Robotics laboratories and builders of humanoid robots want a right hand that can work with tools, handles and packages made for people. The product is a human-sized, five-finger, tendon-driven dexterous hand. Its drives sit in a forearm that already exists, and the hand bolts to that forearm.

The forearm has fifteen drives. Each pulls up to 200 N through M2 threaded rods, and can work one rod or an opposed pair. The rods are placed to suit the hand. The mounting face takes four M3 screws on 46 x 13 mm. Two 3 mm dowels stand 31.2 mm apart, on a line 1 mm behind the screws' centre. The forearm supplies 12 V and talks CAN FD.

The hand works indoors. When the drives let go, it must open by itself. The thumb's root moves through a wide arc, so it must be closed against dust and pinching. A customer must be able to change one worn drive line and leave the others in place.

The maker is a small robotics workshop selling a mid-priced product. The volume doesn't repay hardened injection tools, and assembly is by hand.

| Item | Target or limit |
|---|---|
| Volume | 200 a year |
| Axes | 15 driven, 5 coupled |
| Travel of each bending joint | at least 80° |
| Thumb swing | at least 100°, reaching the palm's plane |
| Grip of the whole hand | 294 N (30 kg) |
| Force at any digit's tip, bending or sideways | 10 N |
| Overall length | at most 260 mm |
| Palm width at the knuckles | at most 100 mm |
| Mass with tendons | at most 350 g |
| Repeatability at a fingertip | 0.2 mm |
| Life | 100,000 grasps |

---

**What the grip and the fingertip ask**

The finger links are 27, 27 and 30 mm long. The 294 N grip falls on eight pads, two on each finger, so each pad takes 294/8 = 37 N. With straight fingers these pads lie on average 168 mm above the foot of the palm's frame, which gives 294 x 0.168 = 49 N m there. This sizes the palm's structure.

A force of 10 N at a tip pad, 49 mm from the middle joint, asks 0.49 N m of that joint. Its tendon must give about 0.18 N m more, for the end joint coupled to it. Sideways it asks 0.88 N m of a finger's spread axis and 0.94 N m of the thumb's swing. These size the levers, since no drive pulls more than 200 N.

**Twenty tendons, not thirty or fifteen**

A pair of tendons on each driven axis would need thirty terminals. On a 4.6 mm pitch in four rows, that is eight columns, about 36 mm wide. The frame's feet leave 25.2 mm between them. Six rows would take 26.6 mm, the whole depth inside the cuff's walls, and leave no metal round the ports.

One tendon and a return spring on every axis needs only fifteen terminals, but fails sideways. A spring that holds 10 N on the spread axis must give 0.88 N m, and the drive would have to overcome it as well: 1.76 N m on a 5.5 mm lever is 320 N.

So the ten bending axes have one tendon and springs, and the five sideways axes have opposed pairs. Twenty square terminals of 3.2 mm stand in five columns and four rows. The cord is 0.6 mm braided UHMWPE of 600 N. A splice keeps 85%, or 510 N, which is 2.5 times the drive's pull.

**A knuckle lever that grows as the finger closes**

With both joints at 30°, the grip asks 2.13 N m of a knuckle. The middle joint's tendon passes in front of the knuckle and gives back about 0.35 N m. On a drum of 7.5 mm lever, the remaining 1.78 N m would need 237 N. With springs and friction added, the drum would need a lever of nearly 11 mm, and would stand outside the link, whose front is 10 mm from the axis.

Instead the tendon runs straight from a fairlead to an anchor pin in the base link. Its lever is 7.5 mm with the finger straight, 10.8 at 30° and 14.6 at 90°. At 30° the pull is 1.78/0.0108 = 165 N before losses. Springs and friction bring it to an estimated 199 N.

**Middle and end joint on one tendon**

The middle joint has a drum with a 5.5 mm lever, milled in one piece with the tongue that forms the joint. At 200 N it carries 1.1 N m with the joint straight; at full bend the lever falls to about 4.5 mm. Its two 1.5 mm cheeks see about 60 MPa at the anchor hole, which is easy for 7075 aluminium and too much for nylon.

The end joint could follow through crossed cords, but it would need one for each direction, both kept tight. A crossed strip of 1 mm spring steel pushes and pulls. With cranks of 4 mm at both ends, the end joint reaches 90° when the middle joint does. One spring at the end joint then opens both.

The knuckle spring has 4.55 turns of 0.8 mm wire and gives 26 N mm per radian: 21 N mm at the open stop. A 25 g finger held level asks about 10.

**The thumb's root**

The swing axis runs along the hand. Its middle position is 30° from the palm's normal, so 60° to each side takes the thumb from the palm's plane to 30° past the normal. Two tendons lie in a grooved drum with a 6.5 mm lever, where 10 N at the tip asks 0.94/0.0065 = 145 N before friction.

Sliding covers would need room that a 120° swing and a 90° bend don't leave. A seven-fold silicone bellows follows both. It is of 20 Shore A, because its resistance acts against the spring that opens the thumb.

**A metal frame inside printed skins**

A load-bearing nylon palm would save parts, but the ribs see about 260 MPa. That is the 22.6 N m at z = 100 on two ribs of 2.4 x 10.5 mm, taken alone. So the frame is milled from 7075: a 3 mm plate with two edge ribs that deepen to 23.5 mm at the wrist. The ribs turn on a 30 mm radius and have no holes there. Stress at the turns is estimated at 330 MPa.

Four M3 screws hold the frame to the wrist plate. The front pair, 20 mm from the back edge, takes 49,000/20/2 = about 1,200 N a screw.

**Links that open like a book**

A one-piece link would have to be threaded over tongue, spring, coupler and tendon. Each link is therefore two PA12 side halves, closed by small screws. At 800 finger pieces of a kind a year they are powder printed. On base and middle links the parting face and bush seats are then machined in one set-up, so the screws can't pinch the tongue. The bushes leave it 0.2 mm of float.

White shells, palm cover and tendon guide are printed too. Pads and boot are pressed in simple moulds. Forks, blocks, tongues and plates are milled from 7075. Pins, fairleads, idlers and terminals are turned, couplers laser cut and springs wound. Bushes, plain pins, magnets, screws and connectors are bought.

**Angles read at the joints**

Cord stretch makes motor angle a poor measure of finger angle, so each driven axis has a magnet in its pin and a 14-bit sensor 0.8 mm away. One count of the sensor is 0.022°, or 0.03 mm at a fingertip 84 mm from the knuckle. One thin lead for each digit takes the analogue signals to a palm board, whose converter must resolve as much, and which answers over CAN FD. Each tendon runs through a PTFE-lined steel sheath of 1.8 mm from the cuff to its digit.

**Fitting and renewing a tendon**

Each digit is built with its base link open, then screwed to the frame. A tendon arrives already riveted to its terminal. Its free eye is drawn up through a port in the wrist plate, then its sheath, and hooked on. Then the base link is closed, the leads plugged in, and the shell, cover, pad and boot fitted. Renewal takes the same way: hand off the forearm, and one link half or the palm cover removed. The boot and the pad come off before the cover, and the boot before the thumb's link half.

**Check against the brief**

The model doesn't yet have five changes named below: the longer knuckle lever, the spread pins set further out, the larger thumb drum, the washers against float and the soft seal in the thumb's first link.

- Axes: met, 15 driven and 5 coupled.
- Bending travel: met, 90° at every joint. The thumb must stand aside for a full fist.
- Thumb swing: met, 120°, reaching the palm's plane.
- Grip: missed round large objects. Up to about 80 mm across, 294 N should be reached, with almost no reserve; this is to be tested. Beyond that the drives limit it, to an estimated 250 N with the joints at 20°. Before release the knuckle tendon's lever at 20° must be made more than 294/250 = 1.18 times as long, which costs room in front of the knuckle, terminal travel and some of the spring's pull on the tendon; grip and opening must then be tested with it. The buyer has still to name the largest object, since flatter fingers have less lever. Straight fingers bear it on their stops, for short times only, and their end gives about 4 mm.
- Tip force: missed by estimate at the ends of the finger spread and of the thumb's swing. With straight digits the spread needs an estimated 195 of 200 N in mid-travel, but at 15° its lever falls from 5.5 to about 5.2 mm, which asks 195 x 5.5/5.2 = 206 N. The swing needs 190 N in mid-travel, but at 60° its cord lies on the rounded edge of the drum's notch and the lever falls from 6.5 to about 6.0 mm, which asks 190 x 6.5/6.0 = 206 N. Before release the spread pins must stand further out on the knuckle block, and the thumb's drum must be larger; the force must then be tested, since it depends on sheath friction.
- Length: met, 235 mm.
- Palm width: met, 91 mm.
- Mass: about 0.3 kg plus some 15 g of sheaths by estimate; to be weighed.
- Repeatability: missed by estimate. The 0.2 mm of float in each of three joints can add up to 0.6 mm sideways at the tip, unseen by the sensors. Thin washers must bring the sum under 0.2 mm, and the tip must then be measured.
- Life: to be tested.
- Opening without power: springs exceed the digits' weight; to be tested with tendons and boot fitted. Spread and swing have no springs and stay where they are; the buyer has still to say whether that counts as open.
- Closed thumb root: met against pinching, missed against fine dust, which can still creep in through the thumb's first link, open at its middle joint. Before release a soft seal round the tendon and the lead inside that link must close this way, and the thumb must be shown to open against its drag. The finger joints stay open to dust.
- Changing one tendon: met, each 3.2 mm terminal passes its own 3.6 mm port.
- Forearm interface: met in its pattern, M3 on 46 x 13 mm, 3 mm dowels 31.2 mm apart and 1 mm behind the centre, M2 in the terminals. The wrist plate lies 5 mm inside the cuff; whether the forearm's face can enter it is to be asked of the buyer.
- 12 V and CAN FD: not shown. The wrist socket has four poles for them, but the palm board's circuit has still to be designed and tested.
- Volume: met by the processes chosen, with no hardened injection tools.
- Price: not costed; parts and assembly must be, before release.

design.py (build123d, millimetres) builds the pieces and their assembly, and ends with product, the parts list, where each made piece names the folder of its shop programs. Its other words: bodies: what moves as one, the first standing still; joins: how the copies of a body hold; joints: a tree, each at 0 in the pose drawn; stops: copies that meet at the end of a range; loops: pins that close a linkage; couples: gears, screws, belts and cables; springs: their two ends; cables: drawn only; order: each copy with the way it comes from, and how far; show: about six seconds of the product at work; stands: false if it is held, hung or bolted down; mounted: what a wall, door or bench holds; bends: pressed aside as the other moves; part_of: the larger machine; carries: the load of its use; yearly: how many are made in a year; spec: the ratings, loads, sizes and flows of such a product; tools: tool points with their payload. Part 1 of 3:

FILE: design.py
"""Five-finger tendon-driven robot hand (right): 15 driven and 5 coupled axes.

The hand holds no motor. Twenty tendons end at terminals in the cuff, where the forearm's drives screw on.
In a digit's own frame x runs across it, y toward its pads and z toward its tip.
"""
import math
from functools import cache
from itertools import accumulate

from build123d import *


# ---- Digits: root (x, y, z), then spread, knuckle and middle angles as the hand stands
FINGERS = {
    "index": ((-31.5, -2, 134), -4, 2.5, 2),
    "middle": ((-11.2, -4.5, 138.5), -1.5, 7.5, 8),
    "ring": ((9.1, -4.5, 135), 0, 10.5, 11),
    "little": ((29.4, -2.5, 128.3), 4, 11.5, 18),
}
THUMB = ((-28.2, 11.3, 88.2), -19, 38, 8.5)
THUMB_SET = 30  # the middle of the thumb's swing, from the palm's normal: at its outer stop the thumb lies in the palm's plane
SPREAD, SWING = 15, 60  # to each side
BEND, THUMB_BEND = (0, 90), (-15, 75)
KNUCKLE_RISE = 12  # spread axis to knuckle axis
BASE_L, THUMB_BASE_L, MIDDLE_L = 27, 33, 27

# ---- Links
HALF_W, THUMB_HALF_W = 8.75, 10
BASE_BACK, BASE_SIDE, BASE_FRONT, BASE_HEEL, BASE_NOSE = -7.7, 6.3, 10, -5, 6.8
MIDDLE_BACK, MIDDLE_SIDE, MIDDLE_FRONT, MIDDLE_NOSE = (-7.8, -6.8), 4.3, 7.8, 6.5
HEEL_Z, HEEL_SLOPE = 8.5, 0.53  # the slanted face that is the middle joint's straight stop
TIP_HEEL, TIP_HEEL_R, TIP_HEEL_EDGE = 9.6, 7, [(-8, 1.6), (-4, 5.6), (0.5, 6.9), (9, 11)]
CHANNEL_HALF, CHANNEL_FLOOR, CHANNEL_TOP, THUMB_CHANNEL_TOP, THUMB_HEEL_R = 5.2, 6.9, 11.5, 5, 6.7
TONGUE, SLOT, GAP, WAY = 2.25, 2.6, 0.75, 1  # half widths: the milled tongues, their slot, the room for the coupler, and for the tendons
TONGUE_R, TONGUE_HUB, TIP_HUB = 5.8, 2.7, 3.6
BASE_SCREWS = [(2, 9.3), (-1.5, 19.3)]
THUMB_SCREW, THUMB_NOSE_SCREW = (3.5, 16.3), (-5, THUMB_BASE_L + 1.2)
MIDDLE_SCREWS = [(-3.6, 10.2), (-3.7, 20.9)]
TIP_SCREWS = [(-2.6, 9.6), (-0.8, 20.5)]
SCREW_HOLE, SCREW_BORE, NUT_AF, NUT_T = 1.8, 3.6, 3.3, 1.3  # for ISO 4762 and ISO 4032 M1.6
SCREW_L, THUMB_SCREW_L = 12, 16
NOSE_SCREW_SEAT, INSERT_L, INSERT_D = 5, 3, {1.6: 2.6, 2: 3}  # heat-set inserts, by thread
SIDE_DIMPLES, SIDE_SLIT, DIMPLE_DEEP = [(3.1, 3.4), (2.7, -0.9)], (0, 2.6), 0.3
# z, half width, back edge, back crown, front edge, front crown
TIP_ROWS = [(-3, 8.75, -7.5, -11, 3.6, 5.4), (3, 8.75, -7.5, -11, 3.7, 5.7), (9, 8.75, -7.3, -10.7, 3.6, 6.1), (14, 8.7, -6.9, -10.2, 3.3, 6.6),
            (19, 8.5, -6, -9.1, 2.6, 6.2), (23, 8, -4.7, -7.8, 1.6, 5.1), (26, 7.1, -3.4, -6.3, 0.7, 3.8), (28.2, 5.8, -2.3, -4.7, -0.1, 2.3),
            (29.6, 4.2, -1.6, -3.2, -0.4, 1.1), (30.3, 2.5, -1.2, -2, -0.6, 0.1)]
TIP_SEAM = [(-6.7, -4), (-6.7, 4), (-6.6, 11), (-5.7, 18), (-4.4, 23), (-3.2, 27), (-2.1, 31)]
TIP_SEAT = [(4.1, 10), (4.7, 14.5), (4.3, 19), (3.2, 23), (2, 26), (1, 28.3), (0.3, 31)]
SHELL_EDGE, SHELL_CROWN, SHELL_WALL, SEAM = 0.8, 3.5, 1.1, 0.4
KEY_W, KEY_L, KEY_DEEP, KEY_PLAY = 3, 4, 1.8, 0.15  # locates a white shell
BASE_KEY, MIDDLE_KEY, TIP_KEY = 13.5, 16, 14.5
THUMB_SHELL_START, HEEL_BEVEL, THUMB_HEEL_BEVEL = 2, (-8.9, -12, 7.4), (-10.2, -12, 1.8)  # y from and to, and length: a finger's bevel slips under the back shell
PAD_W, PAD_L, PAD_T, PAD_SINK, PAD_CROWN_R, PAD_NOTCH = 13.4, 8.6, 1.9, 1.3, 28, (4.4, 1.3)
PAD_RIB = [(-6, 2.8), (-4, 2.8), (-2.2, 2.5), (0, 1.6), (2.2, 2.5), (4, 2.8), (6, 2.8)]
BASE_PAD, THUMB_PAD, MIDDLE_PAD = 16.4, 20, 18.3
PAD_KEY_AT, PAD_KEY_L = 3, 1.6  # from the pad's middle, clear of the tendon's eye
TIP_PAD_RIM, TIP_PAD_PROUD, BUMP_X = 2.4, 0.4, 2.6
TIP_BUMPS = [(7, 15.4), (5, 24.4)]

# ---- Inside a digit
BASE_HOLLOWS, THUMB_HOLLOWS = [(-4.8, 1.8, 12, 16.6), (-4.8, -1, 9, 16.6)], [(-4.2, 0.8, 8, 17.4), (-6, 5.4, 19.2, 25.2)]  # y from and to, z from and to
MIDDLE_HOLLOWS, TIP_HOLLOWS, LINK_WALL = [(-4.4, 0, 13.6, 18.2)], [(-3.4, 3.4, 14.2, 18.3)], 1.4
# the ways between a link's halves, for tendons and coupler
BASE_WAY = [(3.2, 22), (2.4, 9.3), (0.6, 4), (11, 0), (11, 17.8), (7, 17.8), (5.8, 19), (5.8, 22)]
THUMB_WAY = [(3.5, 28), (-3.6, 0), (11, 0), (11, 14), (2.2, 14), (2.2, 17.6), (5.8, 24), (5.8, 28)]
MIDDLE_WAY = [(-7, -7), (7, -7), (7, 6.4), (1.4, 6.4), (3.3, 15), (4.5, 21), (4.5, 24), (-0.8, 24), (-1.2, 17), (-2, 10), (-3.4, 7), (-7, 4)]
GUIDE_SLEEVE_D, GUIDE_SLEEVE_BORE, GUIDE_SLEEVE_L = 2.5, 1.7, 4  # round a base link's lower screw: the middle joint's tendon passes in front of it
# Each tongue's tang stands in a mortise, and a link screw passes through it.
TANG = [(TONGUE_R, 0), (TONGUE_R, 12, 1.3), (4.4, 13.4, 1.3), (4.4, 19, 1.3), (1, 19, 1.3), (1, 12.6, 1.3), (-5.6, 12.6, 1.3), (-5.6, 8, 1.3), (-3, 8, 1.3), (-0.5, 5.4, 1.3), (-0.5, 0)]
TIP_TANG = [(-TIP_HUB, 0), (2.2, 0), (2.2, 13.2, 1.3), (-TIP_HUB, 13.2, 1.3), (-4.6, 9.6, 3), (-TIP_HUB, 5.5, 3)]
TANG_HOLES, TIP_TANG_HOLES = [(4, (1.8, 9.4))], [(3, (-0.1, 7.2)), (2.6, (0, 11.1))]  # they lighten the tangs, and key the adhesive
MORTISE_PLAY, TONGUE_FILLET, TONGUE_SLOT, TONGUE_SAW = 0.08, 1.3, (-2.3, 2.6, 2.9), 12  # the coupler's slot: floor, lower end, and how far up its back is sawn; the cutter that grooves the tongues
PIN_D, PIN_L, STUB_L, PEG_L, DOWEL_DEEP = 2, 10, 6, 4, 5.3
# A pin that carries a magnet is pressed home to its head. The head is its journal, and has a shallow seat that centres the magnet 0.8 from the sensor.
PIN_HEAD_D, PIN_HEAD_L, PIN_SHANK, STUB_HEAD_L, STUB_SHANK, MAGNET_D, MAGNET_T, MAGNET_SEAT = 3, 2.15, 9, 2.7, 3, 2, 1.5, 0.4
BUSH_L, BUSH_WALL, BUSH_OVER, PIN_ROOM = 3, 0.75, 0.03, 0.6  # a bush is sold oversize for an H7 seat, and once pressed in has as much play on its journal
LONG_BUSH_L = 5  # it runs through the knuckle spring's boss, and takes the pin's load to the wall behind the coil
END_FLOAT = 0.2  # between a link's bushes, which stand proud of its slot; their seats and the parting face are milled in one set-up
BUSH_FACE = TONGUE + END_FLOAT / 2
PIN_FIT, DOWEL_HOLE, LEAD_IN = 1.98, 2.05, 0.3  # pins are pressed into reamed holes; dowels and magnets are bonded
CRANK, CRANK_TILT, COUPLER_T, COUPLER_EYE, COUPLER_W, COUPLER_BOW = 4, 27, 1, 3.6, 1.8, 0.5
TIP_EAR, TIP_ROOT, TIP_GROOVE = 4, 1.9, (-35, 22)  # the ear round the peg; the radius and the angles of the groove for the coupler
DRUM_R, DRUM_BACK, DRUM_START, DRUM_TOP, DRUM_ANCHOR, STOP_TAB = 5.2, 1.5, -25, (4.4, 60, 1.5), (2.6, 4.4), (4.5, -6.6)  # the drum's top: distance, angle, rounding
KNUCKLE_ANCHOR, THUMB_ANCHOR = (6.6, 15.7), (7, 12)
ANCHOR_THREAD, ANCHOR_PITCH, ANCHOR_CORE, ANCHOR_L, ANCHOR_KEY = 2.5, 0.45, 2.05, 4.4, (1.3, 1.1)  # the middle joint's anchor pin screws into one cheek of the tongue; its socket across flats, and deep
IDLER_D, IDLER_ROOT, IDLER_W, IDLER_BORE, GROOVE_W, IDLER_AT = 5, 4.2, 1.4, 2.03, 0.8, (3.2, 7.3)  # where a finger's stands in its block
# Braided UHMWPE cord of 600 N, with a spliced eye at each end, which keeps 85% of that. The eyes pass through every hole and through the PTFE-lined steel coil sheath.
ROPE, SHEATH, ROPE_HOLE, EYE_L, HOOKED_EYE_L = 0.6, 1.8, 1.3, 3.5, 5
LEADS = {3: 1.1, 4: 1.2, 5: 1.4}  # the encoders' leads, by their cores of AWG 32, each 0.4 over its insulation
SLEEVE_AT, SLEEVE_D, SLEEVE_HOLE, SLEEVE_L = (6.1, 0.5), 1.8, 1.85, 1.6  # sleeves grip the lead on each side of the knuckle
LEG_BEND, LEG_HOLE, LEG_SLOT, COIL_START, SPRING_LEGS = 0.9, 1.3, 1.3, -2.95, (1.4, 1.2)
# Bending a joint winds its spring tighter, to 1300 MPa at most: from 21 to 62 N mm at a finger's knuckle, 27 to 61 at the thumb's, 12 to 38 at an end joint.
# preload: degrees at the open stop; drawn: degrees from that stop, with both legs on the walls that they press; hand: right or left; leg: where the near one stands in block or tip
# boss: what the coil lies round, and still clears when a full bend has wound it smaller
KNUCKLE_SPRING = dict(wire=0.8, r=5.5, turns=4.55, pitch=0.81, preload=45, drawn=6, hand=1, leg=-115, boss=9)
THUMB_SPRING = dict(wire=0.8, r=5.5, turns=5.5, pitch=0.82, preload=70, drawn=THUMB[2] - THUMB_BEND[0], hand=1, leg=-66, boss=9.5)
END_SPRING = dict(wire=0.7, r=4.2, turns=5.5, pitch=0.72, preload=40, drawn=6, hand=-1, leg=85, boss=7)
SENSOR_X, BOARD_T, RAIL_D, RAIL_Z = 7.1, 0.8, 1.2, 2.8  # an encoder board's edges slide in two drilled rails, to their ends
SENSOR_W, SENSOR_NOSE, SENSOR_TAIL, LEAD_ROWS, LEAD_PITCH = 6.4, 3.2, 7.4, (-4.7, -6.3), 1  # a row of pads for the lead that arrives, and one for the lead that leaves

# ---- Knuckle block and fork
HUB_R, HEAD_R, HEAD_FRONT, HEAD_FLANK, HEAD_SLOT, HEAD_FLOOR, HEAD_CHIN = 3.8, 4.4, 5.2, 8, 1.5, 8.2, 4.8
BACK_HUB, FRONT_HUB, ARCH_R, LUG_PLAY = (-8.6, -5.6), (-0.4, 2.6), 1.5, 0.05  # y from and to
NECK_HOLE, NECK_WAY, THUMB_NECK_WAY, IDLER_SLOT = 2, (-2.3, 22, 6), (-2.85, 0, 8.7), (-1, 4.5)  # the tendon's way up: y, lean, length; floor and lower end of a finger's idler slot
ARM, THUMB_ARM = (7.3, -3, 1.8), (7.6, -1, 1)  # half width, bottom, top: its corners meet the fork's floor at the ends of the spread
SPREAD_PIN_X, EYE_SHANK, EYE_NECK, EYE_HEAD = 5.5, (PIN_D, 3), (2.2, 1), (3.2, 0.5)  # each spread tendon's eye is hooked over a headed pin on the arm: diameters and lengths
SWING_DRUM, SWING_FLANGE, SWING_PIN, SWING_SCOOP = 6.2, 6.8, 5.1, 5.1  # radii: the thumb's two swing tendons lie in a groove, and end on one screw
EYE_SLOT, EYE_ROOM, SWING_SCREW = 1.4, 1.5, (1.6, 4, 1.9)  # ISO 2342: thread, length, threaded length
BRIDGE, ARCH_POCKET, DRILL_POINT = (1.8, 4.5), 5.1, 118  # underside and top of the bridge that takes the swing's torque from drum to head, at the drum's full width
LUG_R, LUG_HALF, LUG_T, FORK_BACK, FORK_BASE, THUMB_FORK_BASE = 4.1, 3.5, 3, -14, 3, 4
FORK_RIM, BOARD_PLAY, RECESS_HALF, CORNER_RELIEF = 0.6, 0.03, 2.6, 2.5  # the rim round the encoder board centres it on the bush
FORK_HALF, THUMB_FORK_HALF, FORK_SLEEVE_Y = 7.5, 8.4, -12.6
FAIRLEADS_Y, THUMB_FAIRLEADS_Y = (-3, 8.3), (-3, 13)  # the middle joint's tendon and the knuckle's
FAIRLEAD_D, FAIRLEAD_SEAT, FAIRLEAD_FLANGE, FAIRLEAD_FLANGE_T, FAIRLEAD_TOP, TRUMPET_R, TRUMPET_H = 4.77, 4.8, 5.6, 1, 1, 3, 2.6  # its mouth lies at the spread axis
FOOT_Y, FOOT_T, FOOT_L, FOOT_SCREW_X, FOOT_SCALLOP = -7.5, 2.5, 7, 4.4, 5.9
FOOT_FILLET = 2  # at the foot's root, in front, where a grip pulls; behind, the floor lies on the frame's edge
THUMB_LEG_X, THUMB_LEG_Y, THUMB_FOOT_X, THUMB_FOOT_Z = 3, (-3.5, 9.5), -22.5, (-0.5, 6.5)
THUMB_FOOT_TAP, THUMB_FOOT_DRILL, SUNK_HEAD = 3.7, 4.4, 4.6
SHEATH_SEAT, SEAT_DEEP = 1.9, 2

# ---- Palm: z, left, right, back, depth of the scoop beside the ridges, ridge from the middle, the two front corners
PALM_ROWS = [(-14, -30.8, 30.8, -18, 0.2, 15, 7, 7), (-2, -30.8, 30.8, -18, 0.2, 15, 7, 7), (10, -30.8, 30.8, -18, 0.2, 15, 7, 7), (22, -30.9, 30.9, -18, 0.2, 15, 7, 7),
             (33, -31.5, 31.7, -18, 0.2, 15.2, 7.3, 7.8), (44, -33.6, 34.3, -18.3, 0.6, 16.3, 8.2, 10), (54, -36.6, 37.2, -18.9, 1.2, 19, 9, 11.5), (65, -40, 39.9, -19.6, 1.4, 22.5, 9.5, 11),
             (77, -42.9, 42, -20.4, 1.2, 26, 9.5, 10), (90, -45, 43.4, -21.3, 0.6, 29, 9.5, 9.5), (105, -46.2, 44.1, -22.2, 0.1, 31, 9.5, 9.5), (120, -46.7, 43.9, -22.5, 0, 31, 9.5, 9),
             (138, -46.8, 43.4, -22.5, 0, 31, 9.5, 8.5), (158, -46.8, 43.2, -22.5, 0, 31, 9.5, 8.5)]
PALM_WIDEST, PALM_FRONT, PALM_WALL, CUFF_EDGE = -5, 11, 1.2, 0.7
FACET_Y, FACET_R = -21, 900  # the flat of the back, above its crease
CUFF_FACETS, CUFF_FACET_SLOPE = [(-1, -17.97), (20, -17.97), (33, -17.99), (44, -18.3), (54, -19.05), (62, -20.2)], 2  # z and y of the crease between the cuff's two flats
SCALLOP_BEVELS, SCALLOP_BEVEL = [(-11.6, 154.5), (8.7, 149.7)], (1.8, 0.7)  # x and top of each; height and depth
PALM_SEAM, CUFF_TOP = -6, 47.5
SCALLOPS = [(-49, 128), (-44, 131.3), (-40.2, 135.6), (-37.2, 142.3), (-34.7, 148), (-31.8, 150.4), (-28.1, 149.2), (-24.3, 146), (-21.8, 148.6), (-18.4, 153),
            (-11.6, 154.5), (-6.7, 153), (-4.2, 149.1), (-1.1, 146.3), (2.7, 148.1), (6.4, 149.5), (11.1, 149.4), (15.3, 148.2), (17.4, 143.8), (21.5, 140.7),
            (26.1, 141.8), (31.2, 142.7), (35.9, 141), (39.7, 137), (46, 128.5)]
COVER_EDGE = [(46, 128.4), (20.5, 128.4, 2), (18.5, 135.2, 2), (0, 135.2, 2), (-4, 138.7, 3), (-21, 138.7, 3), (-24, 134.2, 3), (-39, 134.2, 4), (-44, 129.5, 4), (-49, 128.5)]
SCOOP_X, SCOOP_T = -40, 1.7  # the cover's edge turns in beside the index finger
WINDOW_X, WINDOW_Y, WINDOW_Z, WINDOW_R = -13.4, -0.7, (69.5, 111.5), 2.5
PALM_PAD = [(-11, 113.7), (-37, 113.7), (-37, 128, 5), (-23.5, 131, 6), (-18, 134.2, 4), (-6, 134.2, 4), (-1, 130.6, 5), (13, 129, 4), (18, 123, 6), (32, 121, 5),
            (32.5, 84, 40), (25, 55, 6), (-28, 55, 4), (-31, 66.8), (-11, 66.8)]
PALM_PAD_T, PALM_PAD_SINK, PAD_RIM_W, PAD_RIM_H = 1, 0.3, 1, 0.4
RIB_START, RIB_PITCH, RIB_WAVE, RIB_SWAY, RIB_W, RIB_H, RIB_BEAD = 58.2, 4.3, 7.6, 0.55, 1, 0.5, 1.5
RIBS = [(-25, 21), (-26, 24), (-10, 25), (-10, 26), (-8, 27), (-8, 28), *[(-8, 29)] * 6, (-6, 29), (-10, 29), (-34, 28), (-34, 14), (-22, 1)]  # x from and to
FLANGE_X, FLANGE_Y, FLANGE_Z, FLANGE_T = -11.2, 4.2, (67, 113.5), 0.7
BOOT_TABS = [(73, 86), (95, 109)]
BOOT_LIP, BOOT_NECK = 1.5, 0.9  # the boot is buttoned into its window like a grommet: a lip lies behind all four edges, the flange and its tabs in front
# The boot is silicone of 20 Shore A, since the thumb's spring has to bend it as far as the open stop
# The first and the last crest of the folds: out from the swing axis, half width, bottom, top.
# Opened out, the folds are 48 long at the sides and 66 on top, where swing and bend together ask 32 and 44.
FIRST_CREST, LAST_CREST, BOOT_FOLDS = (2.4, 13.9, -12.5, 24.4), (15.3, 13.7, -10.3, 22), 7
FOLD_DEEP, FOLD_FLAT, FOLD_GAP, BOOT_WALL, BOOT_CORNER = (2.7, 2, 4), 1.15, 0.2, 0.7, 6.5  # at the sides, below and on top; a crest's width, and a root's
BOOT_MOUND = (-9, -6.5, 13.2)  # y and z of its centre, and its radius: the flange rises to the folds, over the fork's lug
CUFF_AT, CUFF_W, CUFF_T, CUFF_CORNERS, CUFF_GROOVE, CUFF_STRETCH = 17.1, 1.4, 0.8, (1.5, 7.2), 0.6, 0.2  # the mouth's bead is stretched into a groove round the thumb's base link

# ---- Inside the palm
FRAME_BACK, FRAME_FRONT, RIB_T, RIB_BEND = -15, -12, 2.4, 30
FRAME_LEFT, FRAME_RIGHT = [(-18.6, 40), (-34.8, 84)], [(18.6, 46), (35, 91)]  # where the edges, and the ribs on them, turn
FRAME_RIB_TOP = [(8.5, 18.5), (4.6, 28), (-2.7, 73), (-4.5, 100)]  # y and z: the ribs are as deep as the cuff at the foot, and slope down to pass under the thumb
RIB_HOLES = [(9, (-6.3, 28.5)), (6, (-7.5, 58))]  # they lighten the ribs along their neutral line; where a rib turns, its web is whole
FRAME_FOOT_X, FRAME_FOOT_TAP, FRAME_FOOT_DRILL, PAD_LENGTH, RIB_LAP = 12.6, 7, 8.2, FOOT_L + 0.7, 4
WRIST_Z, WRIST_T, HEAD_SINK = 5, 4, 2.2
WRIST_CORNERS = [(19.5, FRAME_BACK + 0.1, 10), (28.9, -9.5, 5), (28.4, 3, 10), (25, 9.2, 4)]
FRAME_Z = WRIST_Z + WRIST_T
# The rated grip bends the foot with 49 N m: 1200 N in each of two screws.
FRAME_SCREWS, FRAME_SUNK_HEAD = [(x, y) for x in (-15.6, 15.6) for y in (-10.8, 5)], 6.8
FRAME_LEG = [(FRAME_FOOT_X, 0), (FRAME_FOOT_X, 21.5), (14.4, 25), (14.4, 41), (FRAME_FOOT_X, 45), (FRAME_FOOT_X, 51)]  # its inner edge
FRAME_WINDOWS = [[*FRAME_LEG, *[(-x, z) for x, z in FRAME_LEG[::-1]]],
                 [(-20, 63), (-11, 54), (13.5, 54), (13.5, 65), (8, 69), (8, 74), (11, 78), (11, 87.5), (-11, 87.5), (-18, 80), (-26, 80)],
                 [(-17.5, 91.5), (14, 91.5), (14, 112), (-17.5, 112)], [(-30.5, 98), (-21.5, 98), (-21.5, 112), (-30.5, 112)], [(15.5, 75), (23.5, 75), (31.5, 102.5), (18.5, 102.5), (18.5, 86), (15.5, 83)]]
SHELL_SCREWS = [(-21.5, 115), (22, 106), (12, 71)]
COVER_SCREWS = [(-18.5, 58), (18, 62), (18.4, 114.5), (-1.2, 116)]
STANDOFF_L, STANDOFF_AF, STANDOFF_STUD, STANDOFF_TAP = 18, 3.5, 3, 5  # under the first of them, where a whole post wouldn't pass the thumb
POST_FEET = [FRAME_FRONT + STANDOFF_L, FRAME_FRONT, FRAME_FRONT, FRAME_FRONT]
COVER_DOUBLER, DOUBLER_T = [(-11, 56), (22, 56), (30, 84), (30, 117), (-11, 117)], 0.5
COVER_WEBS, WEB_T, WEB_HOLE = [(-0.4, 87, 114), (17.2, 94, 113)], 1.2, 13  # x, z from and to: they stand on the frame and take the grip
POST_D, POST_BORE, POST_FLOOR, BOSS_D, BOSS_DEEP = 6, 4.3, 1.5, 6, 3.6
BOARD_Z, BOARD_W, BOARD_H, PALM_BOARD_T = 101, 36, 30, 1
BOARD_SCREWS, BOARD_RELIEF = [(-15, 89), (15, 89)], 0.5
PLUGS = [(-13.2, 1), (-4.4, 1), (4.4, 1), (13.2, 1), (-5, -1), (5, -1)]  # x, and top or bottom edge: four fingers, thumb, wrist
DIGIT_POLES, SUPPLY_POLES, JACK_L, JACK_H, JACK_INSET = 5, 4, 4.3, 2.9, 0.8  # JST SH; the 12 V plug fits no digit's socket
MOUNT_HOLES = [(x, y) for x in (-23, 23) for y in (-8.5, 4.5)]  # M3 (ISO 262), to the forearm
WRIST_DOWELS, WRIST_DOWEL_L, WRIST_DOWEL_FIT, WRIST_DOWEL_SLIP = [(-15.6, -3), (15.6, -3)], 10, 2.98, 3.03  # ISO 8734 dowels of 3 m6 locate frame, plate and forearm
SOCKET_AT, GUIDE_SCREWS, GUIDE_EAR = (23.5, -2), [(-6.9, -12.1), (6.9, -12.1)], 2.2
TERMINAL_W, TERMINAL_L, TERMINAL_BORE, TERMINAL_PITCH, TERMINAL_Y = 3.2, 8, 3.55, 4.6, -0.8  # square, so that it can't turn with its pull rod
TERMINAL_THREAD, TERMINAL_CORE, TERMINAL_DRILL, TERMINAL_CORNERS, TERMINAL_EDGE = 3.3, 1.6, 4, 4.2, 0.4
TERMINAL_SLOT, TERMINAL_SLOT_Z, TERMINAL_PIN_Z = 1, 4.6, 6.25
RIVET_D, RIVET_HOLE, RIVET_HEAD = 1.5, 1.55, 2.05  # the terminal's pin is riveted into a countersink in each cheek
PORT_W, PORT_R = 3.6, 0.8  # a terminal passes the wrist plate, so that each tendon is fitted on its own
GUIDE_H, GUIDE_WALL, PULL_SPARE = 34, 2.7, 4.5  # spare travel, of which 1.7 for a tendon's stretch, 1 for its creep, 0.5 for its length as spliced
KNUCKLE_TAKE_UP = 4.5  # what a middle joint's tendon moves as the knuckle bends
SHEATH_PLATE_T = 3
# Column and row of each digit's terminals: middle joint, knuckle, and the pair that turns the block
TERMINAL_PLACES = {"thumb": [(2, 0), (3, 0), (1, 0), (0, 0)], "index": [(0, 1), (0, 3), (0, 2), (1, 2)], "middle": [(1, 1), (1, 3), (2, 1), (2, 2)],
                   "ring": [(3, 1), (3, 3), (2, 3), (3, 2)], "little": [(4, 0), (4, 3), (4, 2), (4, 1)]}
# The thumb's sheaths sweep into its fork in one bend: its tangent's length, and its lean toward the thumb's side
THUMB_SWEEPS = [(11, 26), (11, 32), (12, 12), (8.5, 38)]
INDEX_BYPASS = [(-15.5, -3, 83, 14), (-16.5, 7.5, 96, 20), (-18.5, 0, 100, 26), (-19, 2, 103, 23)]  # x, y, z and lean of the index finger's sheaths beside the thumb's fork
# The lead's service loop across a knuckle, points and headings from the fork
KNUCKLE_LOOP = [((7, -5, 2.2), (0.2, -1, -0.35)), ((8.6, -11.2, -2.4), (0, -0.4, -1))]
THUMB_LOOP = [((6.2, -6.5, 6), (0.5, -1, -0.5)), ((8.2, -13, 1), (0.1, -1, -0.5)), ((8.5, -19, -5.5), (0, -0.2, -1)), ((8.2, -15.8, -9), (-0.3, 1, 0))]


# ---------------------------------------------------------------- sketches and cuts

def polar(r, degrees, about=(0, 0)):
    return about[0] + r * math.cos(math.radians(degrees)), about[1] + r * math.sin(math.radians(degrees))


def outline(*corners):
    """A polygon; a third number rounds that corner."""
    with BuildSketch() as sketch:
        Polygon(*[c[:2] for c in corners], align=None)
        for corner in corners:
            if len(corner) > 2:
                fillet(sketch.vertices().sort_by_distance((*corner[:2], 0))[0], corner[2])
    return sketch.sketch


def block(u0, u1, v0, v1, r=0):
    return outline(*[(u, v, r) if r else (u, v) for u, v in ((u0, v0), (u1, v0), (u1, v1), (u0, v1))])


def discs(d, *centres):
    with BuildSketch() as sketch:
        with Locations(*centres):
            Circle(d / 2)
    return sketch.sketch


def hexagons(across_flats, *centres):
    with BuildSketch() as sketch:
        with Locations(*centres):
            RegularPolygon(across_flats / 2, 6, major_radius=False)
    return sketch.sketch


def sector(r, start, end, about=(0, 0)):
    with BuildSketch() as sketch:
        with BuildLine():
            ThreePointArc(*(polar(r, a, about) for a in (start, (start + end) / 2, end)))
            Polyline(polar(r, end, about), about, polar(r, start, about))
        make_face()
    return sketch.sketch


def beside(curve, *corners):
    """The area between a smooth curve and straight lines from its end back to its start."""
    with BuildSketch() as sketch:
        with BuildLine():
            Spline(*curve)
            Polyline(curve[-1], *corners, curve[0])
        make_face()
    return sketch.sketch


def wave(points, width):
    """A rib that follows a smooth line."""
    with BuildSketch() as sketch:
        with BuildLine():
            upper = Spline(*[(u, v + width / 2) for u, v in points])
            lower = Spline(*[(u, v - width / 2) for u, v in points])
            Line(upper @ 0, lower @ 0)
            Line(upper @ 1, lower @ 1)
        make_face()
    return sketch.sketch


def along_x(sketch, x0, x1, mode=Mode.ADD):
    """Extrudes a sketch in (y, z)."""
    return extrude(Plane.YZ.offset(x0) * sketch, x1 - x0, dir=(1, 0, 0), mode=mode)


def along_y(sketch, y0, y1, mode=Mode.ADD):
    """Extrudes a sketch in (x, z)."""
    return extrude(Plane.XZ.offset(-y0) * sketch, y1 - y0, dir=(0, 1, 0), mode=mode)


def along_z(sketch, z0, z1, mode=Mode.ADD):
    return extrude(Plane.XY.offset(z0) * sketch, z1 - z0, dir=(0, 0, 1), mode=mode)


CUT, KEEP = Mode.SUBTRACT, Mode.INTERSECT
ACROSS = (-12, 12)  # right through a digit
ON_END = (Align.CENTER, Align.CENTER, Align.MIN)


def lead_in(d, *mouths):
    """Chamfers bores; each mouth's z points into its bore."""
    with Locations(*mouths):
        Cone(d / 2 + LEAD_IN, d / 2, LEAD_IN, align=ON_END, mode=CUT)


def crowned(half, flat, edge, crown):
    """A link's or shell's section: flat at y = flat, upright sides to y = edge, then half an ellipse to y = crown."""
    with BuildSketch() as sketch:
        with Locations((0, edge)):
            Ellipse(half, abs(crown - edge))
            Rectangle(3 * half, 3 * half, align=(Align.CENTER, Align.MAX if crown > edge else Align.MIN), mode=CUT)
        with Locations((0, (flat + edge) / 2)):
            Rectangle(2 * half, abs(edge - flat))
    return sketch.sketch


def half_width(thumb):
    return THUMB_HALF_W if thumb else HALF_W


def shell_section(thumb, back, inset=0):
    return crowned(half_width(thumb) - inset, back + inset, back - SHELL_EDGE, back - SHELL_EDGE - SHELL_CROWN + inset)


# ---------------------------------------------------------------- the coupling of middle and end joint

def coupler_ends(middle=0, end=0):
    """The coupler's two pins, seen from the middle link."""
    return polar(CRANK, 90 + CRANK_TILT + middle), polar(CRANK, CRANK_TILT - end, (0, MIDDLE_L))


COUPLER_L = math.dist(*coupler_ends())
BASE_CRANK, TIP_CRANK = coupler_ends()[0], polar(CRANK, CRANK_TILT)


def end_angle(middle):
    y, z = coupler_ends(middle)[0]
    reach = math.hypot(y, MIDDLE_L - z)
    toward = math.degrees(math.atan2(z - MIDDLE_L, y)) % 360 - 360
    return CRANK_TILT - toward - math.degrees(math.acos((reach**2 + CRANK**2 - COUPLER_L**2) / (2 * reach * CRANK)))


def make_coupler():
    with BuildPart() as coupler:
        with BuildSketch():
            with BuildLine():
                bow = ThreePointArc((0, 0), (COUPLER_L / 2, -COUPLER_BOW), (COUPLER_L, 0), mode=Mode.PRIVATE)
            SlotArc(bow, COUPLER_W)
            with Locations((0, 0), (COUPLER_L, 0)):
                Circle(COUPLER_EYE / 2)
                Circle(DOWEL_HOLE / 2, mode=CUT)
        extrude(amount=COUPLER_T)
    return coupler.part


# ---------------------------------------------------------------- features that the links share

def leg_lead(spring):
    """The hole for a spring's near leg stands so far round from its coil's end; the leg presses the wall toward the coil."""
    return math.degrees(math.atan2(LEG_BEND + (LEG_HOLE - spring["wire"]) / 2, spring["r"])) * spring["hand"]


def near_leg(spring, about=(0, 0)):
    return polar(math.hypot(spring["r"], LEG_BEND), spring["leg"], about)


def cut_spring_pocket(spring, centre, near_angle, mouth=None):
    """The coil goes in from the parting face and lies round the bush's boss; its far leg slides down a slot. Its near leg stands in the open: a hook draws it round to its hole as the half goes on."""
    r, wire, hand = spring["r"], spring["wire"], spring["hand"]
    floor = COIL_START - spring["turns"] * spring["pitch"] - wire / 2 - 0.05
    coil_end = near_angle - leg_lead(spring) - hand * 360 * spring["turns"]
    slot = Pos(*centre) * Rot(0, 0, coil_end) * Pos(0, -hand * (LEG_BEND + (LEG_SLOT - wire) / 2)) * block(r, r + LEG_BEND + SPRING_LEGS[1] + 0.4, -LEG_SLOT / 2, LEG_SLOT / 2)
    pocket = discs(2 * r + wire + 0.6, centre) + slot
    along_x((pocket + mouth if mouth else pocket) - discs(spring["boss"], centre), floor, -SLOT, CUT)
    along_x(pocket + mouth if mouth else pocket, -SLOT, 0, CUT)


def screw_seat(thumb):
    return ((THUMB_SCREW_L if thumb else SCREW_L) - NUT_T) / 2


def head_side(thumb):
    return 1 if thumb else -1


def cut_screw_holes(thumb, screws):
    seat, side = screw_seat(thumb), head_side(thumb)
    along_x(discs(SCREW_HOLE, *screws), *ACROSS, CUT)
    along_x(discs(SCREW_BORE, *screws), side * seat, side * ACROSS[1], CUT)
    along_x(hexagons(NUT_AF, *screws), -side * seat, -side * ACROSS[1], CUT)


def bush_seat(journal):
    return journal + 2 * BUSH_WALL


def cut_bush_seats(centre, sensor=0, far_bush=BUSH_L):
    """On the sensor's side the journal is a pin's head; the far side has room for its shank."""
    room = BUSH_FACE + (LONG_BUSH_L if sensor else BUSH_L + 0.5)
    for side in (-1, 1):
        journal, length = (PIN_HEAD_D, BUSH_L) if side == sensor else (PIN_D, far_bush)
        along_x(discs(bush_seat(journal), centre), 0, side * (BUSH_FACE + length), CUT)
        along_x(discs(journal + PIN_ROOM, centre), 0, side * (SENSOR_X if side == sensor else room), CUT)
        lead_in(bush_seat(journal), crosswise(HAND, side * SLOT, centre, side))


def cut_hollows(thumb, hollows):
    for hollow in hollows:
        along_x(block(*hollow, 1.2), LINK_WALL - half_width(thumb), half_width(thumb) - LINK_WALL, CUT)


def cut_sensor_slot(z, side, lead_way):
    """The encoder board slides in from the back and faces the magnet on the pin's end; a ramp leads to the other board."""
    low, high = sorted((0, lead_way * 7))
    along_x(block(-10, -2.8, z - 2.5, z + 2.5) + outline((-10, z + low), (-8, z + low), (-4.6, z + lead_way * 2), (-8, z + high), (-10, z + high)),
            side * (SENSOR_X - 1.7), side * SENSOR_X, CUT)
    along_x(block(-10, SENSOR_NOSE + 0.3, z - RAIL_Z + 0.3, z + RAIL_Z - 0.3), side * (SENSOR_X - 1.1), side * (SENSOR_X + BOARD_T + 0.1), CUT)
    along_y(discs(RAIL_D, *rails(z, side)), -10, SENSOR_NOSE, CUT)


def rails(z, side):
    return [(side * (SENSOR_X + BOARD_T / 2), z + way * RAIL_Z) for way in (-1, 1)]


def key_outline(z, play=0, length=KEY_L):
    return block(-KEY_W / 2 - play, KEY_W / 2 + play, z - length / 2 - play, z + length / 2 + play)


def cut_pad_seat(front, z):
    along_y(block(*ACROSS, z - PAD_L / 2 - 0.1, z + PAD_L / 2 + 0.1), front - PAD_SINK, front + 1, CUT)
    along_y(key_outline(z + PAD_KEY_AT, KEY_PLAY, PAD_KEY_L), front - PAD_SINK - 1, front, CUT)


def heel(y):
    return HEEL_Z + HEEL_SLOPE * y


def half_of(link, side):
    with BuildPart() as half:
        add(link)
        along_z(block(0, side * 20, -20, 20), -20, 60, KEEP)
    return half.part


# ---------------------------------------------------------------- base link

def base_length(thumb):
    return THUMB_BASE_L if thumb else BASE_L


def coupler_dowel(thumb):
    return BASE_CRANK[0], base_length(thumb) + BASE_CRANK[1]


def knuckle_anchor(thumb):
    return THUMB_ANCHOR if thumb else KNUCKLE_ANCHOR


def nose_sensor(thumb):
    """The side of the middle joint's encoder."""
    return -1 if thumb else 1


def cuff_section(shift, grown):
    """The thumb's base link as the boot's mouth cuts across it, in the frame of its block. The groove leaves out the link's back, where the encoder's board ends."""
    slant, out, side = math.radians(THUMB[2]), CUFF_AT + shift, THUMB_HALF_W + grown
    back, front = ((y + (out - KNUCKLE_RISE) * math.sin(slant)) / math.cos(slant) for y in (BASE_BACK - CUFF_GROOVE - grown, BASE_FRONT + grown))
    edge, crown = (r + grown for r in CUFF_CORNERS)
    return Pos(0, 0, out) * outline((-side, back, edge), (side, back, edge), (side, front, crown), (-side, front, crown))


@cache
def base_link(thumb):
    length = base_length(thumb)
    low, high = THUMB_BEND if thumb else BEND
    spring = THUMB_SPRING if thumb else KNUCKLE_SPRING
    nose = (0, length)
    with BuildPart() as link:
        along_z(crowned(half_width(thumb), BASE_BACK, BASE_SIDE, BASE_FRONT), BASE_HEEL, length + 8)
        with BuildSketch(Plane.YZ):
            with BuildLine():
                top = ThreePointArc(*(polar(BASE_NOSE, a, nose) for a in (44, 80, 115)))
                Polyline(top @ 1, (-5.5, length + heel(-5.5)), (BASE_BACK - 1, length + heel(BASE_BACK - 1)), (BASE_BACK - 1, BASE_HEEL),
                         (4.5, BASE_HEEL), (BASE_FRONT + 1, -0.5), (BASE_FRONT + 1, length - 8.1), top @ 0)
            make_face()
        extrude(amount=ACROSS[1], both=True, mode=KEEP)
        if thumb:  # a round heel turns inside the boot, over the block's bridge
            along_x(block(BASE_BACK, BASE_BACK + 5, BASE_HEEL, 0) - discs(10, (BASE_BACK + 5, 0)), *ACROSS, CUT)
            along_x(outline((0, -9), (14, -9), (14, 14 - THUMB_HEEL_R), (THUMB_HEEL_R, 0), (0, 0)) - discs(2 * THUMB_HEEL_R, (0, 0)), *ACROSS, CUT)
            ring, floor = (loft([cuff_section(way * CUFF_W / 2, grown) for way in (-1, 1)], mode=Mode.PRIVATE) for grown in (3, -CUFF_GROOVE))
            add(Rot(THUMB[2], 0, 0) * Pos(0, 0, -KNUCKLE_RISE) * (ring - floor), mode=CUT)
        else:  # with the knuckle straight, this tab stands on the block's shoulder
            along_x(block(BASE_BACK, -HEAD_R, STOP_TAB[1], BASE_HEEL), -STOP_TAB[0], STOP_TAB[0])
        # room for the knuckle block; its front flank is the stop at full bend, its back flank the thumb's other stop
        back, front = polar(HEAD_R if thumb else HEAD_R + 0.2, 180 + low), polar(HEAD_R, high + HEAD_FLANK)
        below = polar(KNUCKLE_RISE - SWING_FLANGE - 0.4 if thumb else 15, low - 90, back)
        room = outline(back, below, *[polar(6, 180 + low, below), (-9, -15)] * thumb, (15, -15), polar(15, high + HEAD_FLANK - 90, front), front)
        along_x(discs(2 * HEAD_R + 0.6, (0, 0)) + room, -SLOT, SLOT, CUT)
        along_x(block(CHANNEL_FLOOR, 12, BASE_HEEL - 1, THUMB_CHANNEL_TOP if thumb else CHANNEL_TOP), -CHANNEL_HALF, CHANNEL_HALF, CUT)
        # slot for the middle link's tongue; its floor is the stop at full bend
        along_x(discs(2 * TONGUE_HUB + 0.6, nose) + sector(TONGUE_R + 0.4, -130, 0, nose) + sector(10, 0, 140, nose) + block(0, 12, length - TONGUE_R, length), -SLOT, SLOT, CUT)
        along_x(outline(*(THUMB_WAY if thumb else BASE_WAY)) + discs(COUPLER_EYE + 0.7, coupler_dowel(thumb)), -WAY, WAY, CUT)
        cut_bush_seats((0, 0), 1, LONG_BUSH_L)
        cut_bush_seats(nose, nose_sensor(thumb))
        along_x(discs(DOWEL_HOLE, coupler_dowel(thumb), knuckle_anchor(thumb)), -DOWEL_DEEP, DOWEL_DEEP, CUT)
        cut_hollows(thumb, THUMB_HOLLOWS if thumb else BASE_HOLLOWS)
        cut_spring_pocket(spring, (0, 0), spring["leg"] + low + spring["drawn"], block(-5.6 if thumb else -HEAD_R, 5.2, BASE_HEEL - 2, -2.5))
        cut_sensor_slot(0, 1, 1)
        cut_sensor_slot(length, nose_sensor(thumb), -1)
        # the lead leaves the heel under the knuckle's axis, where bending hardly alters its way to the fork
        along_x(block(-4, SLEEVE_AT[1] + 1, BASE_HEEL + SLEEVE_L, -2), SENSOR_X - 1.7, SENSOR_X, CUT)
        along_z(discs(SLEEVE_HOLE, SLEEVE_AT), BASE_HEEL, BASE_HEEL + SLEEVE_L, CUT)
        cut_screw_holes(thumb, [THUMB_SCREW] if thumb else BASE_SCREWS)
        if thumb:
            along_x(discs(SCREW_HOLE, THUMB_NOSE_SCREW), 0, ACROSS[1], CUT)
            along_x(discs(SCREW_BORE, THUMB_NOSE_SCREW), NOSE_SCREW_SEAT, ACROSS[1], CUT)
            along_x(discs(INSERT_D[1.6], THUMB_NOSE_SCREW), -INSERT_L - 1, 0, CUT)
        else:
            along_x(discs(GUIDE_SLEEVE_D + 0.05, BASE_SCREWS[0]), -GUIDE_SLEEVE_L / 2 - END_FLOAT, GUIDE_SLEEVE_L / 2 + END_FLOAT, CUT)
            along_x(discs(2.4, *SIDE_DIMPLES) + block(SIDE_SLIT[0] - 0.4, SIDE_SLIT[0] + 0.4, SIDE_SLIT[1] - 1.5, SIDE_SLIT[1] + 1.5), -HALF_W, DIMPLE_DEEP - HALF_W, CUT)
        cut_pad_seat(BASE_FRONT, THUMB_PAD if thumb else BASE_PAD)
        along_y(key_outline(BASE_KEY, KEY_PLAY), BASE_BACK, BASE_BACK + KEY_DEEP + 0.2, CUT)
    return link.part


def make_base_spring_half():
    return half_of(base_link(False), -1)


def make_base_sensor_half():
    return half_of(base_link(False), 1)


def make_thumb_base_spring_half():
    return half_of(base_link(True), -1)


def make_thumb_base_sensor_half():
    return half_of(base_link(True), 1)


def base_shell(thumb):
    start, length = THUMB_SHELL_START if thumb else BASE_HEEL, base_length(thumb)
    low, crown, run = THUMB_HEEL_BEVEL if thumb else HEEL_BEVEL
    bevel = outline((low, start), (2 * crown - low, start + 2 * run), (2 * crown - low, start))
    with BuildPart() as shell:
        along_z(shell_section(thumb, BASE_BACK), start, length + 8)
        room = along_z(shell_section(thumb, BASE_BACK, SHELL_WALL), start, length + 8, Mode.PRIVATE)
        along_x(bevel, *ACROSS, CUT)
        add(room - along_x(Pos(SHELL_WALL * math.hypot(1, (low - crown) / run), 0) * bevel, *ACROSS, Mode.PRIVATE), mode=CUT)
        along_x(outline(*[(y, length + heel(y) - SEAM / 2) for y in (-14, -6)], (-6, length + 9), (-14, length + 9)), *ACROSS, CUT)
        along_y(key_outline(BASE_KEY), BASE_BACK - 3.6, BASE_BACK + KEY_DEEP)
        if thumb:
            along_x(discs(2, (BASE_BACK - 1.8, length + 0.4)), THUMB_HALF_W / 2, ACROSS[1], CUT)
    return shell.part


def make_base_shell():
    return base_shell(False)


def make_thumb_base_shell():
    return base_shell(True)


# ---------------------------------------------------------------- middle link

def middle_back(z):
    return MIDDLE_BACK[0] + (MIDDLE_BACK[1] - MIDDLE_BACK[0]) * z / MIDDLE_L


def tongue_outline():
    with BuildSketch() as blank:
        add(discs(2 * TONGUE_HUB, (0, 0)) + sector(TONGUE_R, DRUM_START, 0) + outline(*TANG))
        fillet(blank.vertices().filter_by(lambda v: abs(math.hypot(v.X, v.Y) - TONGUE_HUB) < 0.01 and abs(v.Y) > 0.5), TONGUE_FILLET)
    return blank.sketch


def drum_outline():
    """The middle joint's tendon winds on it between the tongue's cheeks, and leaves over its rounded top for the anchor pin."""
    distance, angle, rounding = DRUM_TOP
    with BuildSketch() as drum:
        add(discs(2 * DRUM_R, (0, 0)) & block(DRUM_BACK, 9, -9, 9) & Rot(0, 0, angle) * block(-9, distance, -9, 9))
        fillet(drum.vertices().sort_by_distance((*polar(DRUM_R, angle / 2), 0))[0], rounding)
    return drum.sketch


def make_middle_tongue():
    floor, end, sawn = TONGUE_SLOT
    with BuildPart() as tongue:
        along_x(tongue_outline(), -TONGUE, TONGUE)
        along_x(block(-9, 9, -9, end) - drum_outline() + block(floor, 9, end, 20) + discs(TONGUE_SAW, (DRUM_BACK - TONGUE_SAW / 2, sawn)), -GAP, GAP, CUT)
        along_x(discs(PIN_FIT, (0, 0)) + discs(ANCHOR_CORE, DRUM_ANCHOR) + discs(SCREW_HOLE, MIDDLE_SCREWS[0]), -SLOT, SLOT, CUT)
        along_x(discs(ANCHOR_THREAD, DRUM_ANCHOR), -SLOT, 0, CUT)
        along_x(Sketch() + [discs(*hole) for hole in TANG_HOLES], -SLOT, SLOT, CUT)
        lead_in(PIN_FIT, crosswise(HAND, -TONGUE), crosswise(HAND, TONGUE, way=-1))
    return tongue.part


def make_anchor_pin():
    """A set screw with a long dog, which passes through the tendon's eye into the far cheek."""
    (key, deep), thread = ANCHOR_KEY, TONGUE - GAP
    with BuildPart() as pin:
        Cylinder(PIN_D / 2, ANCHOR_L, align=ON_END)
        chamfer(pin.edges().sort_by(Axis.Z)[-1], 0.2)
        Cylinder(ANCHOR_THREAD / 2, thread, align=ON_END)
        along_z(hexagons(key, (0, 0)), 0, deep, CUT)
    return pin.part


def mortise_outline():
    return offset(outline(*TANG), MORTISE_PLAY, mode=Mode.PRIVATE) + block(-5.6 - MORTISE_PLAY, 0, 0, 10)

@cache
def middle_link(thumb):
    nose = (0, MIDDLE_L)
    with BuildPart() as link:
        along_z(crowned(half_width(thumb), -9, MIDDLE_SIDE, MIDDLE_FRONT), 0, MIDDLE_L + 8)
        with BuildSketch(Plane.YZ):
            with BuildLine():
                top = ThreePointArc(*(polar(MIDDLE_NOSE, a, nose) for a in (46, 95, 145)))
                Polyline(top @ 1, (middle_back(MIDDLE_L + 2), MIDDLE_L + 2), (middle_back(4.4), 4.4), (-7, heel(-7)), (9, heel(9)), (9, MIDDLE_L - 5.8), top @ 0)
            make_face()
        extrude(amount=ACROSS[1], both=True, mode=KEEP)
        along_x(mortise_outline(), -TONGUE - MORTISE_PLAY, TONGUE + MORTISE_PLAY, CUT)
        along_x(outline(*MIDDLE_WAY), -GAP, GAP, CUT)
        slot = discs(2 * TIP_HUB + 0.8, nose) + sector(6.2, -102, 0, nose) + block(0, 9, MIDDLE_L - 4, MIDDLE_L) + block(-TIP_HUB - 0.4, 9, MIDDLE_L, MIDDLE_L + 8)
        along_x(slot - block(-9, 9, 0, MIDDLE_L - 5.9), -SLOT, SLOT, CUT)
        cut_bush_seats(nose)
        cut_spring_pocket(END_SPRING, nose, END_SPRING["leg"] - END_SPRING["drawn"])
        cut_hollows(thumb, MIDDLE_HOLLOWS)
        cut_screw_holes(thumb, MIDDLE_SCREWS)
        cut_pad_seat(MIDDLE_FRONT, MIDDLE_PAD)
        along_y(key_outline(MIDDLE_KEY, KEY_PLAY), -9, middle_back(MIDDLE_KEY) + KEY_DEEP + 0.2, CUT)
    return link.part


def make_middle_spring_half():
    return half_of(middle_link(False), -1)


def make_middle_plain_half():
    return half_of(middle_link(False), 1)


def make_thumb_middle_spring_half():
    return half_of(middle_link(True), -1)


def make_thumb_middle_plain_half():
    return half_of(middle_link(True), 1)


def middle_shell(thumb):
    end = MIDDLE_L + TIP_HEEL - SEAM
    with BuildPart() as shell:
        loft([Pos(0, 0, z) * shell_section(thumb, middle_back(z)) for z in (0, MIDDLE_L + 4)])
        along_x(outline((-14, end - 14), (-5, end - 5), (-5, 40), (-14, 40)), *ACROSS, CUT)
        along_x(outline(*[(y, heel(y) + SEAM / 2) for y in (-14, -6)], (-6, -1), (-14, -1)), *ACROSS, CUT)
        # a lip runs on under the tip's shell
        lip = outline((middle_back(24), 24), (middle_back(MIDDLE_L + 2), MIDDLE_L + 2), (-10, MIDDLE_L + 2), (-10, 24))
        along_x(lip & discs(17.2, (0, MIDDLE_L)), -5, 5)
        loft([Pos(0, 0, z) * shell_section(thumb, middle_back(z), SHELL_WALL) for z in (0, MIDDLE_L - 3.4)], mode=CUT)
        along_y(key_outline(MIDDLE_KEY), middle_back(MIDDLE_KEY) - 3.6, middle_back(MIDDLE_KEY) + KEY_DEEP)
    return shell.part


def make_middle_shell():
    return middle_shell(False)


def make_thumb_middle_shell():
    return middle_shell(True)


# ---------------------------------------------------------------- tip

def tip_section(z, half, back_edge, back, front_edge, front):
    right = [(half * math.sin(t), front_edge + (front - front_edge) * math.cos(t)) for t in map(math.radians, (0, 25, 50, 72))]
    right += [(half, front_edge + (back_edge - front_edge) * f) for f in (0.08, 0.36, 0.64, 0.92)]
    right += [(half * math.sin(t), back_edge + (back - back_edge) * math.cos(t)) for t in map(math.radians, (72, 50, 25, 0))]
    ring = right + [(-x, y) for x, y in right[-2:0:-1]]
    return Wire([Edge.make_spline([(x, y, z) for x, y in ring[1:] + ring[:1]], periodic=True, parameters=list(range(len(ring) + 1)))])


@cache
def tip_skin(thumb, inset=0):
    rows, wider = TIP_ROWS[:7] if inset else TIP_ROWS, half_width(thumb) / HALF_W
    return Solid.make_loft([tip_section(z - inset, w * wider - inset, be, b + inset, fe, f) for z, w, be, b, fe, f in rows])


def behind_tip_seam():
    return beside(TIP_SEAM, (-15, 31), (-15, -4))


def tip_pad_half(thumb):
    return half_width(thumb) - TIP_PAD_RIM


def before_tip_seat():
    return beside(TIP_SEAT, (10, 31), (10, TIP_SEAT[0][1]))


def tip_tongue_outline():
    with BuildSketch() as blank:
        add(discs(2 * TIP_HUB, (0, 0)) + discs(TIP_EAR, TIP_CRANK) + outline(*TIP_TANG))
        fillet(blank.vertices().filter_by(lambda v: v.Y * (v.Y - 1) > 0.01 and abs(math.dist((v.X, v.Y), TIP_CRANK) - TIP_EAR / 2) < 0.01), TONGUE_FILLET)
    return blank.sketch


def tip_groove():
    """The ends of the cutter's arc round the hub."""
    return [polar(TIP_ROOT + TONGUE_SAW / 2, angle) for angle in TIP_GROOVE]


def make_tip_tongue():
    """It carries the end joint's pin, the coupler's peg and the spring's leg: the joint's whole torque stays in metal."""
    with BuildPart() as tongue:
        along_x(tip_tongue_outline(), -TONGUE, TONGUE)
        along_x(discs(TONGUE_SAW, *tip_groove()) + (sector(9, *TIP_GROOVE) - discs(2 * TIP_ROOT, (0, 0))), -GAP, GAP, CUT)
        along_x(discs(PIN_FIT, (0, 0), TIP_CRANK) + discs(LEG_HOLE, near_leg(END_SPRING)) + discs(SCREW_HOLE, TIP_SCREWS[0]), -SLOT, SLOT, CUT)
        along_x(Sketch() + [discs(*hole) for hole in TIP_TANG_HOLES], -SLOT, SLOT, CUT)
        lead_in(PIN_FIT, crosswise(HAND, -TONGUE), crosswise(HAND, -TONGUE, TIP_CRANK))
    return tongue.part


@cache
def tip_link(thumb):
    with BuildPart() as link:
        add(tip_skin(thumb))
        along_x(behind_tip_seam(), *ACROSS, CUT)
        along_x(discs(2 * TIP_HEEL_R, (0, 0)) + outline(*TIP_HEEL_EDGE, (9, -5), (-8, -5)), *ACROSS, CUT)
        along_x(before_tip_seat(), -tip_pad_half(thumb) - 0.1, tip_pad_half(thumb) + 0.1, CUT)
        along_x(offset(outline(*TIP_TANG), MORTISE_PLAY, mode=Mode.PRIVATE), -TONGUE - MORTISE_PLAY, TONGUE + MORTISE_PLAY, CUT)
        cut_hollows(thumb, TIP_HOLLOWS)
        cut_screw_holes(thumb, TIP_SCREWS)
        along_y(key_outline(TIP_KEY, KEY_PLAY), -9, -4.3, CUT)
    return link.part


def make_tip_spring_half():
    return half_of(tip_link(False), -1)


def make_tip_plain_half():
    return half_of(tip_link(False), 1)


def make_thumb_tip_spring_half():
    return half_of(tip_link(True), -1)


def make_thumb_tip_plain_half():
    return half_of(tip_link(True), 1)


def tip_shell(thumb):
    with BuildPart() as shell:
        add(tip_skin(thumb))
        along_x(behind_tip_seam(), *ACROSS, KEEP)
        along_x(outline((-14, TIP_HEEL - 14), (-5, TIP_HEEL - 5), (-5, -6), (-14, -6)), *ACROSS, CUT)
        add(tip_skin(thumb, SHELL_WALL), mode=CUT)
        along_y(key_outline(TIP_KEY), -9.4, -4.5)
    return shell.part


def make_tip_shell():
    return tip_shell(False)


def make_thumb_tip_shell():
    return tip_shell(True)


def tip_pad(thumb):
    bumps, holes = (TIP_BUMPS, []) if thumb else (TIP_BUMPS[1:], TIP_BUMPS[:1])
    with BuildPart() as pad:
        with Locations((0, TIP_PAD_PROUD, 0)):
            add(tip_skin(thumb))
        along_x(before_tip_seat(), -tip_pad_half(thumb), tip_pad_half(thumb), KEEP)
        with Locations([(x, y - 1.1, z - 0.3) for x in (-BUMP_X, BUMP_X) for y, z in bumps]):
            Sphere(1.4, rotation=(0, 90, 0))
        along_x(before_tip_seat(), *ACROSS, KEEP)
        for y, z in holes:
            along_y(discs(2.2, (-BUMP_X, z), (BUMP_X, z)), 0, y + 1, CUT)
    return pad.part


def make_tip_pad():
    return tip_pad(False)


def make_thumb_tip_pad():
    return tip_pad(True)


def make_link_pad():
    (wide, deep), edge = PAD_NOTCH, -PAD_L / 2
    crown = (0, PAD_T - PAD_CROWN_R)
    with BuildPart() as pad:
        along_y(block(-PAD_W / 2, PAD_W / 2, edge, -edge, 0.8), 0, PAD_T + 1)
        along_z(discs(2 * PAD_CROWN_R, crown), -PAD_L, PAD_L, KEEP)
        fillet(pad.faces().sort_by(Axis.Y)[-1].edges(), 0.4)
        for side in (-1, 1):
            along_y(wave([(x, side * z) for x, z in PAD_RIB], RIB_W), 0.5, PAD_T + 1)
        along_z(discs(2 * (PAD_CROWN_R + RIB_H), crown), -PAD_L, PAD_L, KEEP)
        along_y(outline((-wide, edge - deep), (wide, edge - deep), (0, edge + deep, 1)), 0, PAD_T + 1, CUT)  # the knuckle's tendon passes here in a fist
        along_y(key_outline(PAD_KEY_AT, length=PAD_KEY_L), -0.8, 0)
    return pad.part


# ---------------------------------------------------------------- knuckle blocks, forks and fairleads

BACK_LUG = BACK_HUB[0] - LUG_PLAY - LUG_T, BACK_HUB[0] - LUG_PLAY
FRONT_LUG = FRONT_HUB[1] + LUG_PLAY, FRONT_HUB[1] + LUG_PLAY + LUG_T


def hub_outline():
    with BuildSketch() as hub:
        Circle(HUB_R)
        Rectangle(2 * TONGUE, KNUCKLE_RISE + HEAD_R, align=(Align.CENTER, Align.MIN))
        fillet(hub.vertices().filter_by(lambda v: 2 < v.Y < HUB_R), 1.5)
    return hub.sketch


def arm_outline(thumb):
    half, low, top = THUMB_ARM if thumb else ARM
    return block(-half, half, low, top)


def shoulder_outline():
    return block(-STOP_TAB[0], STOP_TAB[0], 0, KNUCKLE_RISE + STOP_TAB[1])


def head_outline():
    y, z = polar(HEAD_R, HEAD_FLANK, (0, KNUCKLE_RISE))
    foot = z - (HEAD_FRONT - y) / math.tan(math.radians(HEAD_FLANK))
    return discs(2 * HEAD_R, (0, KNUCKLE_RISE)) + outline((-HEAD_R, -8), (FRONT_HUB[1], -8), (FRONT_HUB[1], HEAD_CHIN, 1.5), (HEAD_FRONT, foot), (y, z), (-HEAD_R, KNUCKLE_RISE))


def arch_outline(thumb):
    """The block swings over the middle tendon's fairlead."""
    turn = math.radians(SPREAD)
    top = BRIDGE[0] if thumb else round(FAIRLEAD_TOP * math.cos(turn) + FAIRLEAD_D / 2 * math.sin(turn) + 0.7, 1)
    return outline((BACK_HUB[1], -9), (FRONT_HUB[0], -9), (FRONT_HUB[0], top, ARCH_R), (BACK_HUB[1], top, ARCH_R))


def bridge_outline():
    with BuildSketch() as bridge:
        add([block(-9, 9, THUMB_ARM[1], BRIDGE[1]), block(-TONGUE, TONGUE, 0, 9)])
        fillet(bridge.vertices().filter_by(lambda v: abs(v.Y - BRIDGE[1]) < 0.01 and abs(v.X) < TONGUE + 0.01), ARCH_R)
    return bridge.sketch & discs(2 * SWING_FLANGE, (0, 0))


EYE_PINS = [(-SPREAD_PIN_X, 0), (SPREAD_PIN_X, 0)]
SWING_GROOVE = [(sum(BACK_HUB) + way * EYE_SLOT) / 2 for way in (-1, 1)]


def groove_root():
    """What is left between the flanges of the thumb's drum."""
    with BuildSketch() as root:
        Circle(SWING_DRUM)
        with Locations((0, SWING_PIN - EYE_ROOM + SWING_SCOOP)):
            Circle(SWING_SCOOP, mode=CUT)
        fillet(root.vertices().filter_by(lambda v: v.Y > 2 and abs(v.X) > 1), 2)
    return root.sketch
